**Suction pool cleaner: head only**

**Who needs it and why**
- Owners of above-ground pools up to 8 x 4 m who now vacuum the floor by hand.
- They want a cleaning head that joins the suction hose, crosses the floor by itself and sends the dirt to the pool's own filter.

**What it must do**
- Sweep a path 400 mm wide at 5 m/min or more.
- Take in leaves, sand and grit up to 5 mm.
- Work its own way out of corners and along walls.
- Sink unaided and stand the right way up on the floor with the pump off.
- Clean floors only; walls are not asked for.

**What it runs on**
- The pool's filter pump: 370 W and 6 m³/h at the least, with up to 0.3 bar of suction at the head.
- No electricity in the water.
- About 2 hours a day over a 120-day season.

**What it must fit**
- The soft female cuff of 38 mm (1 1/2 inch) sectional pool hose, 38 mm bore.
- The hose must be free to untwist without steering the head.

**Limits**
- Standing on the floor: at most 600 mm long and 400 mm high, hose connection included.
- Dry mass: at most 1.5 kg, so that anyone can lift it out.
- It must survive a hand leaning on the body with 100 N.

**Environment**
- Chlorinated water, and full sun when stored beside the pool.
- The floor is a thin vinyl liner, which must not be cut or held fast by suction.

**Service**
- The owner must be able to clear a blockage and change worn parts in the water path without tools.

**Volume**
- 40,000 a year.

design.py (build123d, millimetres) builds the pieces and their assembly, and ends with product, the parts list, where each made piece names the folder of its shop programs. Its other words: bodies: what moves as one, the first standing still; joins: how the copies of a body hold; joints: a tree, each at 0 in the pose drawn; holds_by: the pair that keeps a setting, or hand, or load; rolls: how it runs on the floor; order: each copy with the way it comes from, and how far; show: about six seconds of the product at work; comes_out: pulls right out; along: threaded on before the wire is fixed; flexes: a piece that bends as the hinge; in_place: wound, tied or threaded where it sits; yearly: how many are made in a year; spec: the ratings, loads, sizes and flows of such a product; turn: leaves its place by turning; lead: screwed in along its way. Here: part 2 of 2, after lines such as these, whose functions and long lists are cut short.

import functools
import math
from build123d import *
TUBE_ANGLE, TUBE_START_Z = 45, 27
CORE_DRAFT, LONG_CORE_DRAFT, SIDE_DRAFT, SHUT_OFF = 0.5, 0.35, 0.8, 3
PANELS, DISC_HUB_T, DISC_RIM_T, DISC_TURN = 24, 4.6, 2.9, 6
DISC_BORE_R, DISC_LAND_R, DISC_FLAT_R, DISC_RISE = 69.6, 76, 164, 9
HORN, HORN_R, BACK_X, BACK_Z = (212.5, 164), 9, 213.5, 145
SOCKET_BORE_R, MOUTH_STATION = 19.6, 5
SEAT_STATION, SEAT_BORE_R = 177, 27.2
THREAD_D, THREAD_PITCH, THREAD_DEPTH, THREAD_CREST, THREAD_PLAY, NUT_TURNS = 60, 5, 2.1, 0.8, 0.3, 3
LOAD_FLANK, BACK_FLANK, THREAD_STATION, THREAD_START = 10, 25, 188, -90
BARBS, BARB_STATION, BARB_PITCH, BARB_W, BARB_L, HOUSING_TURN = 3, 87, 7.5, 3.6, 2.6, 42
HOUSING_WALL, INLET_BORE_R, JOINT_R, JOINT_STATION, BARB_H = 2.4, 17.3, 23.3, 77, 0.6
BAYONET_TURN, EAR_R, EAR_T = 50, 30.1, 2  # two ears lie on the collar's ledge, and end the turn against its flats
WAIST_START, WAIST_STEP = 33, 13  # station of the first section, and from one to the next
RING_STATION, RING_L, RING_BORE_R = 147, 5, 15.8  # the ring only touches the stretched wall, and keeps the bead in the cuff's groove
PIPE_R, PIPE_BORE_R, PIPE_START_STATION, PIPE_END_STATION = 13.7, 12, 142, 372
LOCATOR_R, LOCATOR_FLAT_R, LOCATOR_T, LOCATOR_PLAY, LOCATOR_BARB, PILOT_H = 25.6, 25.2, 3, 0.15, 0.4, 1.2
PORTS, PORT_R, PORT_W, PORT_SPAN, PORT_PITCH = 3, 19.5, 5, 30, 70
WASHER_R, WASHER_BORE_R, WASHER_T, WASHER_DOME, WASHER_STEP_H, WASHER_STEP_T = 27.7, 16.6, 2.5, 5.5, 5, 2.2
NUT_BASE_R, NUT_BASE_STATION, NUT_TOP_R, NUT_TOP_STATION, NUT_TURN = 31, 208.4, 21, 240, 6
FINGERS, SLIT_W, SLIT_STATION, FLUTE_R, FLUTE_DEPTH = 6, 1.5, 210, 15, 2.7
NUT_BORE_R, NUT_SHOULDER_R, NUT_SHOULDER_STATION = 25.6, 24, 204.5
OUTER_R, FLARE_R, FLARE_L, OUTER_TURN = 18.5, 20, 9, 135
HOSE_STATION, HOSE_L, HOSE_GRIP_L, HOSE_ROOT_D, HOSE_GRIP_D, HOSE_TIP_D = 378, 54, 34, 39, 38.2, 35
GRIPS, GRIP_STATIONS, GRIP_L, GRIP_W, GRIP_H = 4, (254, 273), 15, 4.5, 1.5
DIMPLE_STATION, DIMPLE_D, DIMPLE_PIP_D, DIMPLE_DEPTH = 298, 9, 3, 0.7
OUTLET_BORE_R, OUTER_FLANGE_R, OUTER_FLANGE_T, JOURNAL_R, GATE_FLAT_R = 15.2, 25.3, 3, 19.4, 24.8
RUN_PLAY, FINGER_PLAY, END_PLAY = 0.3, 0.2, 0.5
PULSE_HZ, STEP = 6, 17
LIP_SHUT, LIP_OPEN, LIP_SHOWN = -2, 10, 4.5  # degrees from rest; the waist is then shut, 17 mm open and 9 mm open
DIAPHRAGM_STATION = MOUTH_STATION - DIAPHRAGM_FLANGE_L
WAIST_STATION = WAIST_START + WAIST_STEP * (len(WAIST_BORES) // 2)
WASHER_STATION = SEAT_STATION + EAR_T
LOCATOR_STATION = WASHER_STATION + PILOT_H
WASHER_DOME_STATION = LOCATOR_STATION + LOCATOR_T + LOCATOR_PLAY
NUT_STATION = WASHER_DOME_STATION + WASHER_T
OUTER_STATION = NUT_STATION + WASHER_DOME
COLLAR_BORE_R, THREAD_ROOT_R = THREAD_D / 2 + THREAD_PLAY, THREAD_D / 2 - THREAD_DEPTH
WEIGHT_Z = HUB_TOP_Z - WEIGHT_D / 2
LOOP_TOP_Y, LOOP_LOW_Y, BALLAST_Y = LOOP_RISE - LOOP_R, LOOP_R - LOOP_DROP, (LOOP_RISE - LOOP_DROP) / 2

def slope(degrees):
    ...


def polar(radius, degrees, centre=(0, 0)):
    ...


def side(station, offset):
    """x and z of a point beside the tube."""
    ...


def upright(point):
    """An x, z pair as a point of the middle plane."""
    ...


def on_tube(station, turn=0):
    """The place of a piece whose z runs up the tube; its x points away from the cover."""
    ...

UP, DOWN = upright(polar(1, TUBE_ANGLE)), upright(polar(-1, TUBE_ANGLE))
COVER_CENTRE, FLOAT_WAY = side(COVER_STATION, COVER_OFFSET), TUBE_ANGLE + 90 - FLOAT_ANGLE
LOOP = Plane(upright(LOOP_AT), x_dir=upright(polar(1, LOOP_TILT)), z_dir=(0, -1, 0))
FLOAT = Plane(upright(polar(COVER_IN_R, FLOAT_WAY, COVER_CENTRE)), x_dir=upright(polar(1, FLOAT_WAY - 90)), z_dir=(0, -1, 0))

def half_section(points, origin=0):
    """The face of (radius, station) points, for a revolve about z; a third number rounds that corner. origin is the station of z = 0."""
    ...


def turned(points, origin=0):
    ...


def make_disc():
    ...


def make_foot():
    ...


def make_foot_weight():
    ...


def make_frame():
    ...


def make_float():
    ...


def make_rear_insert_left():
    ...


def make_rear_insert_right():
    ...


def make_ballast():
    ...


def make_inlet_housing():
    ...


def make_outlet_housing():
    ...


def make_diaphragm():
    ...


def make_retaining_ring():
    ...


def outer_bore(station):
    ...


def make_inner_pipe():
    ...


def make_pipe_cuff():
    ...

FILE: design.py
@functools.cache
def make_pipe_locator():
    """A clip, alike on both faces, that is pushed sideways onto the inner pipe, across the housing's top."""
    bore, throat = PIPE_R + LOCATOR_PLAY, PIPE_R - LOCATOR_BARB
    with BuildPart() as locator:
        edge = [(LOCATOR_R - 0.35, 0), (LOCATOR_R, 0.35), (LOCATOR_R, LOCATOR_T - 0.35), (LOCATOR_R - 0.35, LOCATOR_T)]
        revolve(half_section([(bore, 0), *edge, (bore, LOCATOR_T)]), Axis.Z)
        with BuildSketch():
            jaw = [(0, throat), (5, throat), (LOCATOR_R, throat + 3)]
            Polygon(*[(x, -y) for x, y in jaw], *reversed(jaw), align=None)
            # Ports pass the suction to the chamber round the diaphragm
            with PolarLocations(0, PORTS, 180 - PORT_PITCH * (PORTS - 1) / 2, PORT_PITCH * PORTS):
                SlotArc(Edge.make_circle(PORT_R, start_angle=-PORT_SPAN / 2, end_angle=PORT_SPAN / 2), PORT_W)
            # A flat keeps the gate's stub clear of the washer
            with Locations((-LOCATOR_FLAT_R, 0)):
                Rectangle(2, LOCATOR_R, align=(Align.MAX, Align.CENTER))
        extrude(amount=LOCATOR_T, mode=Mode.SUBTRACT)
    return locator.part


# ---------------------------------------------------------------- swivel


@functools.cache
def make_thrust_washer():
    """Its skirt fits over the locator and the housing's pilot, and seals on the housing's rim. Upside down it stands on its step, and holds the nut 15 mm off its place."""
    bore, top, recess_r = JOURNAL_R + RUN_PLAY, OUTER_STATION + WASHER_STEP_H, LOCATOR_R + LOCATOR_PLAY
    dome_r, step_r = PORT_R + PORT_W / 2 + 0.6, bore + WASHER_STEP_T
    under = [(WASHER_BORE_R + 0.05, OUTER_STATION - WASHER_T), (bore + 0.5, OUTER_STATION - WASHER_T, 1), (dome_r, WASHER_DOME_STATION + 1), (dome_r + 0.1, WASHER_DOME_STATION), (recess_r, WASHER_DOME_STATION)]
    skirt = [(recess_r + 0.05, WASHER_STATION + 0.3), (recess_r + 0.35, WASHER_STATION), (WASHER_R - 0.1, WASHER_STATION), (WASHER_R, NUT_STATION), (NUT_BORE_R - 1, NUT_STATION, 0.6)]
    step = [(step_r + 0.1, OUTER_STATION - 0.5, 2), (step_r, top), (bore + 0.5, top), (bore + 0.05, top - 0.6), (bore, OUTER_STATION, 0.6), (WASHER_BORE_R, OUTER_STATION)]
    with BuildPart() as washer:
        revolve(half_section(under + skirt + step, WASHER_STATION), Axis.Z)
    return washer.part


@functools.cache
def make_outer_pipe():
    end, flange, flare = HOSE_STATION + HOSE_L, NUT_SHOULDER_STATION - END_PLAY, NUT_TOP_STATION + END_PLAY
    with BuildPart() as pipe:
        journal = [(outer_bore(OUTER_STATION), OUTER_STATION), (JOURNAL_R - 0.5, OUTER_STATION), (JOURNAL_R, OUTER_STATION + 0.6), (JOURNAL_R, flange - OUTER_FLANGE_T, 0.6),
                   (OUTER_FLANGE_R, flange - OUTER_FLANGE_T + 0.3), (OUTER_FLANGE_R, flange), (OUTER_R, flange + 0.3, 1.5)]
        collar = [(OUTER_R, flare - 0.1, 0.4), (FLARE_R, flare), (FLARE_R, flare + 0.8), (OUTER_R, flare + FLARE_L * 0.6, 20)]
        hose = [(OUTER_R, HOSE_STATION - 1), (HOSE_ROOT_D / 2, HOSE_STATION), (HOSE_GRIP_D / 2, HOSE_STATION + HOSE_GRIP_L, 60), (HOSE_TIP_D / 2, end - 0.6), (HOSE_TIP_D / 2 - 0.5, end), (OUTLET_BORE_R, end)]
        revolve(half_section(journal + collar + hose, OUTER_STATION), Axis.Z)
        # A flat on the flange keeps the gate's stub clear of the nut
        with BuildSketch():
            Polygon((GATE_FLAT_R, 0), (GATE_FLAT_R - 0.2, -8), (OUTER_FLANGE_R + 1, -8), (OUTER_FLANGE_R + 1, 8), (GATE_FLAT_R - 0.2, 8), align=None)
        extrude(amount=NUT_BASE_STATION - OUTER_STATION, mode=Mode.SUBTRACT)
        # Grip ribs
        for station in GRIP_STATIONS:
            for k in range(GRIPS):
                with BuildSketch(Plane.YZ.rotated((0, 0, k * 360 / GRIPS)).offset(OUTER_R - 0.5)):
                    with Locations((0, station + GRIP_L / 2 - OUTER_STATION)):
                        Rectangle(GRIP_W, GRIP_L)
                extrude(amount=GRIP_H + 0.5, taper=1)
        # Round dimple above one row of ribs
        with BuildSketch(Plane.XZ.offset(DIMPLE_DEPTH - OUTER_R)):
            with Locations((0, DIMPLE_STATION - OUTER_STATION)):
                Circle(DIMPLE_D / 2)
                Circle(DIMPLE_PIP_D / 2, mode=Mode.SUBTRACT)
        extrude(amount=-2 * DIMPLE_DEPTH, mode=Mode.SUBTRACT)
    return pipe.part


def nut_bore():
    """The shoulder traps the outer pipe's flange, and the fingers' tips guide the pipe."""
    guide_r = OUTER_R + FINGER_PLAY
    return turned([(0, NUT_STATION), (NUT_BORE_R + 0.2, NUT_STATION), (NUT_BORE_R, NUT_SHOULDER_STATION, 0.3), (NUT_SHOULDER_R + 0.25, NUT_SHOULDER_STATION), (NUT_SHOULDER_R + 0.2, SLIT_STATION - 0.5),
                   (NUT_SHOULDER_R + 0.2 - 7 * slope(SHUT_OFF), SLIT_STATION + 6.5, 10), (guide_r + 0.03, NUT_TOP_STATION - 2.5), (guide_r, NUT_TOP_STATION), (0, NUT_TOP_STATION)], NUT_STATION)


@functools.cache
def make_hand_nut():
    base, floor_r, depth = NUT_BASE_STATION, NUT_BASE_R - FLUTE_DEPTH + 0.1, THREAD_DEPTH + 0.5
    lean = math.degrees(math.atan2(floor_r - NUT_TOP_R + 0.3, NUT_TOP_STATION - base))
    with BuildPart() as cone:
        revolve(half_section([(0, base), (NUT_BASE_R, base), (NUT_BASE_R - 0.05, base + 1.2), (NUT_TOP_R, NUT_TOP_STATION), (0, NUT_TOP_STATION)], NUT_STATION), Axis.Z)
        # A flute in each finger
        with Locations((0, 0, base - NUT_STATION)), PolarLocations(floor_r, FINGERS, 180 / FINGERS), Locations(Rot(Y=-lean)), Locations((FLUTE_R, 0, -4)):
            Cylinder(FLUTE_R, 45, align=(Align.CENTER, Align.CENTER, Align.MIN), mode=Mode.SUBTRACT)
    with BuildPart() as nut:
        Cylinder(THREAD_ROOT_R, base - NUT_STATION, align=(Align.CENTER, Align.CENTER, Align.MIN))
        tooth = half_section([(THREAD_D / 2 - depth, -THREAD_CREST - depth * slope(BACK_FLANK)), (THREAD_D / 2, -THREAD_CREST), (THREAD_D / 2, 0), (THREAD_D / 2 - depth, depth * slope(LOAD_FLANK))])
        turn = Solid.sweep(tooth, Edge.make_helix(THREAD_PITCH, THREAD_PITCH, THREAD_D / 2), is_frenet=True)
        for k in range(NUT_TURNS):
            add(Location((0, 0, THREAD_STATION - NUT_STATION + k * THREAD_PITCH), (0, 0, THREAD_START)) * turn)
        add(cone.part)
        add(nut_bore(), mode=Mode.SUBTRACT)
        # Slits let the fingers spring over the pipe's ribs and flare
        with BuildSketch(Plane.XY.offset(SLIT_STATION - NUT_STATION)):
            with PolarLocations(NUT_BASE_R - 7, FINGERS):
                Rectangle(18, SLIT_W - 0.2)
        extrude(amount=NUT_TOP_STATION - SLIT_STATION + 1, taper=-CORE_DRAFT, mode=Mode.SUBTRACT)
    return nut.part


if __name__ == "__main__":
    assembly = Compound(children=[
        Location() * make_frame(),  # Frame-1
        Location() * make_foot(),  # Foot-1
        Location((0, 0, WEIGHT_Z)) * make_foot_weight(),  # Foot weight-1
        Location((0, 0, 0), (0, 0, DISC_TURN)) * make_disc(),  # Disc-1
        Location(FLOAT) * make_float(),  # Float-1
        Location(LOOP) * make_rear_insert_left(),  # Rear insert left-1
        Location(LOOP) * make_rear_insert_right(),  # Rear insert right-1
        Location(LOOP) * Location((0, BALLAST_Y, 0)) * make_ballast(),  # Ballast-1
        on_tube(MOUTH_STATION, HOUSING_TURN) * make_inlet_housing(),  # Inlet housing-1
        on_tube(JOINT_STATION, HOUSING_TURN) * make_outlet_housing(),  # Outlet housing-1
        on_tube(DIAPHRAGM_STATION, 90) * make_diaphragm(),  # Diaphragm-1
        on_tube(RING_STATION) * make_retaining_ring(),  # Retaining ring-1
        on_tube(PIPE_START_STATION) * make_inner_pipe(),  # Inner pipe-1
        on_tube(PIPE_START_STATION) * make_pipe_cuff(),  # Pipe cuff-1
        on_tube(LOCATOR_STATION) * make_pipe_locator(),  # Pipe locator-1
        on_tube(WASHER_STATION) * make_thrust_washer(),  # Thrust washer-1
        on_tube(OUTER_STATION, OUTER_TURN) * make_outer_pipe(),  # Outer pipe-1
        on_tube(NUT_STATION, NUT_TURN) * make_hand_nut(),  # Hand nut-1
    ])

LIGHT_BLUE, DARK_BLUE, ORANGE = "#2aa4f4 plastic", "#0a3cf0 plastic", "#f26a14 plastic"


def axis_point(station):
    return upright(side(station, 0))


def pulses(moves):
    return [step for move in moves for step in ({"move": {"pulse": LIP_SHOWN}, "seconds": 0.6 / PULSE_HZ}, {"move": {"pulse": LIP_SHUT, **move}, "seconds": 0.4 / PULSE_HZ})]


product = {
    "name": "Suction pool cleaner",
    "yearly": 40000,
    # For chlorinated water and sun, the TPU is of polyether type and the PP UV-stabilised
    "pieces": {
        "Frame": {"folder": "frame", "material": "ASA", "finish": LIGHT_BLUE},
        "Foot": {"folder": "foot", "material": "TPU", "finish": DARK_BLUE},  # 90 Shore A
        "Foot weight": {"folder": "foot_weight", "material": "stainless steel 316", "finish": "stainless steel"},
        "Disc": {"folder": "disc", "material": "TPU", "finish": DARK_BLUE},  # 80 Shore A
        "Float": {"folder": "float", "material": "foam", "finish": "light grey foam"},  # closed cells
        "Rear insert left": {"folder": "rear_insert_left", "material": "ASA", "finish": ORANGE},
        "Rear insert right": {"folder": "rear_insert_right", "material": "ASA", "finish": ORANGE},
        "Ballast": {"folder": "ballast", "material": "stainless steel 316", "finish": "stainless steel"},
        "Inlet housing": {"folder": "inlet_housing", "material": "ASA", "finish": ORANGE},
        "Outlet housing": {"folder": "outlet_housing", "material": "ASA", "finish": ORANGE},
        "Diaphragm": {"folder": "diaphragm", "material": "TPU", "finish": "#e6e67a plastic"},  # 65 Shore A: 0.1 bar opens the waist
        "Retaining ring": {"folder": "retaining_ring", "material": "ASA", "finish": "white plastic"},
        "Inner pipe": {"folder": "inner_pipe", "material": "ASA", "finish": "white plastic"},
        "Pipe cuff": {"folder": "pipe_cuff", "material": "TPU", "finish": "grey plastic"},
        "Pipe locator": {"folder": "pipe_locator", "material": "ASA", "finish": "white plastic"},
        "Thrust washer": {"folder": "thrust_washer", "material": "HDPE", "finish": "black plastic"},
        "Outer pipe": {"folder": "outer_pipe", "material": "ASA", "finish": LIGHT_BLUE},
        "Hand nut": {"folder": "hand_nut", "material": "PP", "finish": ORANGE},
    },
    "bodies": {"head": ["Frame-1"], "disc": ["Disc-1"], "nut": ["Hand nut-1"], "swivel": ["Outer pipe-1"], "waist": ["Diaphragm-1"]},
    "joins": [
        ["Foot-1", "Frame-1", "snap"],
        ["Float-1", "Frame-1", "snap"],
        ["Rear insert left-1", "Frame-1", "snap"],
        ["Rear insert right-1", "Frame-1", "snap"],
        ["Ballast-1", "Rear insert left-1", "glue"],  # polyurethane; the bar ties the two inserts together across the bead
        ["Ballast-1", "Rear insert right-1", "glue"],
        ["Outlet housing-1", "Inlet housing-1", "glue"],  # methacrylate over the 15 mm lap: it seals the chamber and carries the bending
        ["Outlet housing-1", "Inlet housing-1", "snap"],  # the barbs clock the lap, and hold it while its adhesive sets
        ["Diaphragm-1", "Inlet housing-1", "press"],
        ["Retaining ring-1", "Diaphragm-1", "snap"],
        ["Pipe cuff-1", "Inner pipe-1", "overmould"],
        ["Diaphragm-1", "Pipe cuff-1", "snap"],  # a bead in a groove, kept there by the retaining ring; pushed on wet
        ["Pipe locator-1", "Inner pipe-1", "snap"],
        ["Hand nut-1", "Outer pipe-1", "snap"],  # captive behind the flare; the pipe turns in it
    ],
    # No motor, cable or board: the pool's pump (370 W, 6 m3/h) draws water through the head, and that is all its power.
    "joints": [
        {"name": "disc", "type": "hinge", "on": "head", "moves": "disc", "at": [0, 0, DISC_RISE], "axis": [0, 0, 1]},
        # The nut clamps washer and housing on the collar's ledge. Undone, it frees the cartridge, which is turned back off its lug and lifts out
        {"name": "nut", "type": "screw", "on": "head", "moves": "nut", "at": axis_point(NUT_STATION), "axis": UP, "pitch": THREAD_PITCH, "range": [0, 360 * NUT_TURNS], "comes_out": True, "holds_by": ["Hand nut-1", "Thrust washer-1"]},
        {"name": "swivel", "type": "hinge", "on": "nut", "moves": "swivel", "at": axis_point(OUTER_STATION), "axis": UP},
        # The diaphragm's ends stay put, and the flow swings both walls of its waist open and shut
        {"name": "pulse", "type": "hinge", "on": "head", "moves": "waist", "at": axis_point(WAIST_START + WAIST_STEP), "axis": [0, -1, 0], "range": [LIP_SHUT, LIP_OPEN], "flexes": "Diaphragm-1", "holds_by": "load"},
    ],
    "rolls": {"along": [1, 0, 0], "wheels": []},  # nothing rolls: each jolt slides foot and disc a step the way the tube leans
    "order": [
        {"put": ["Frame-1"]},
        {"put": ["Float-1"], "path": [upright(polar(-30, FLOAT_WAY)), [0, -120, 0]]},
        {"put": ["Rear insert right-1"], "from": [0, 1, 0], "travel": 40},
        {"put": ["Ballast-1"], "from": [0, -1, 0], "travel": 60},
        {"put": ["Rear insert left-1"], "from": [0, -1, 0], "travel": 40},
        {"group": "weighted foot", "steps": [{"put": ["Foot-1"]}, {"put": ["Foot weight-1"], "from": [0, 0, 1], "travel": 20}]},
        {"put": ["@weighted foot"], "from": [0, 0, -1], "travel": 25},
        {"group": "cartridge", "steps": [
            {"put": ["Inlet housing-1"]},
            {"put": ["Outlet housing-1"], "from": UP, "travel": 25},  # with adhesive on the lap
            {"group": "valve", "steps": [
                {"put": ["Diaphragm-1"]},
                {"put": ["Retaining ring-1"], "from": UP, "travel": 15},
                {"group": "pipe", "steps": [{"put": ["Inner pipe-1"]}, {"put": ["Pipe cuff-1"], "in_place": "poured"}]},  # injected over the pipe in a second mould
                {"put": ["@pipe"], "from": UP, "travel": 25},
            ]},
            {"put": ["@valve"], "from": DOWN, "travel": 380},
            {"put": ["Pipe locator-1"], "from": upright(polar(1, TUBE_ANGLE + 90)), "travel": 45},  # a pull on the pipe stretches the diaphragm; nothing is turned
        ]},
        {"put": ["@cartridge"], "turn": {"at": axis_point(SEAT_STATION), "axis": UP, "angle": BAYONET_TURN}, "from": UP, "travel": 220},
        {"put": ["Thrust washer-1"], "from": UP, "travel": 190},
        {"group": "hose end", "steps": [{"put": ["Outer pipe-1"]}, {"put": ["Hand nut-1"], "from": UP, "travel": 250}]},
        {"put": ["@hose end"], "path": [upright(polar((NUT_TURNS + 1) * THREAD_PITCH, TUBE_ANGLE)), upright(polar(180, TUBE_ANGLE))], "lead": THREAD_PITCH, "at": axis_point(NUT_STATION)},
        {"put": ["Disc-1"], "from": [0, 0, -1], "travel": 30},  # stretched over the foot's flange
    ],
    "show": pulses([{"roll": STEP * k} for k in range(1, 19)] + [{"disc": 10 * k, "swivel": 10 * k} for k in range(1, 19)]),
    "spec": {
        "size": [None, 400, None],  # the cleaned width
        "grams": 1300,
        "use": "outdoor, wet",
        "loads": [{"on": "Frame-1", "newtons": 100, "way": [0, 0, -1], "at": [HORN[0] - HORN_R, 0, HORN[1] - HORN_R]}, {"on": "Inlet housing-1", "newtons": 60, "way": UP}],  # a hand on the horn; one jolt
        "flows": [{"of": "water", "bar": 0.3, "in": axis_point(DIAPHRAGM_STATION + 5), "out": axis_point(HOSE_STATION + HOSE_L - 5)},
                  {"of": "water", "bar": 0.3, "in": upright(side(WAIST_STATION, 12)), "out": axis_point(HOSE_STATION + HOSE_L - 5)}],  # through the bore; from the chamber round the waist
    },
}
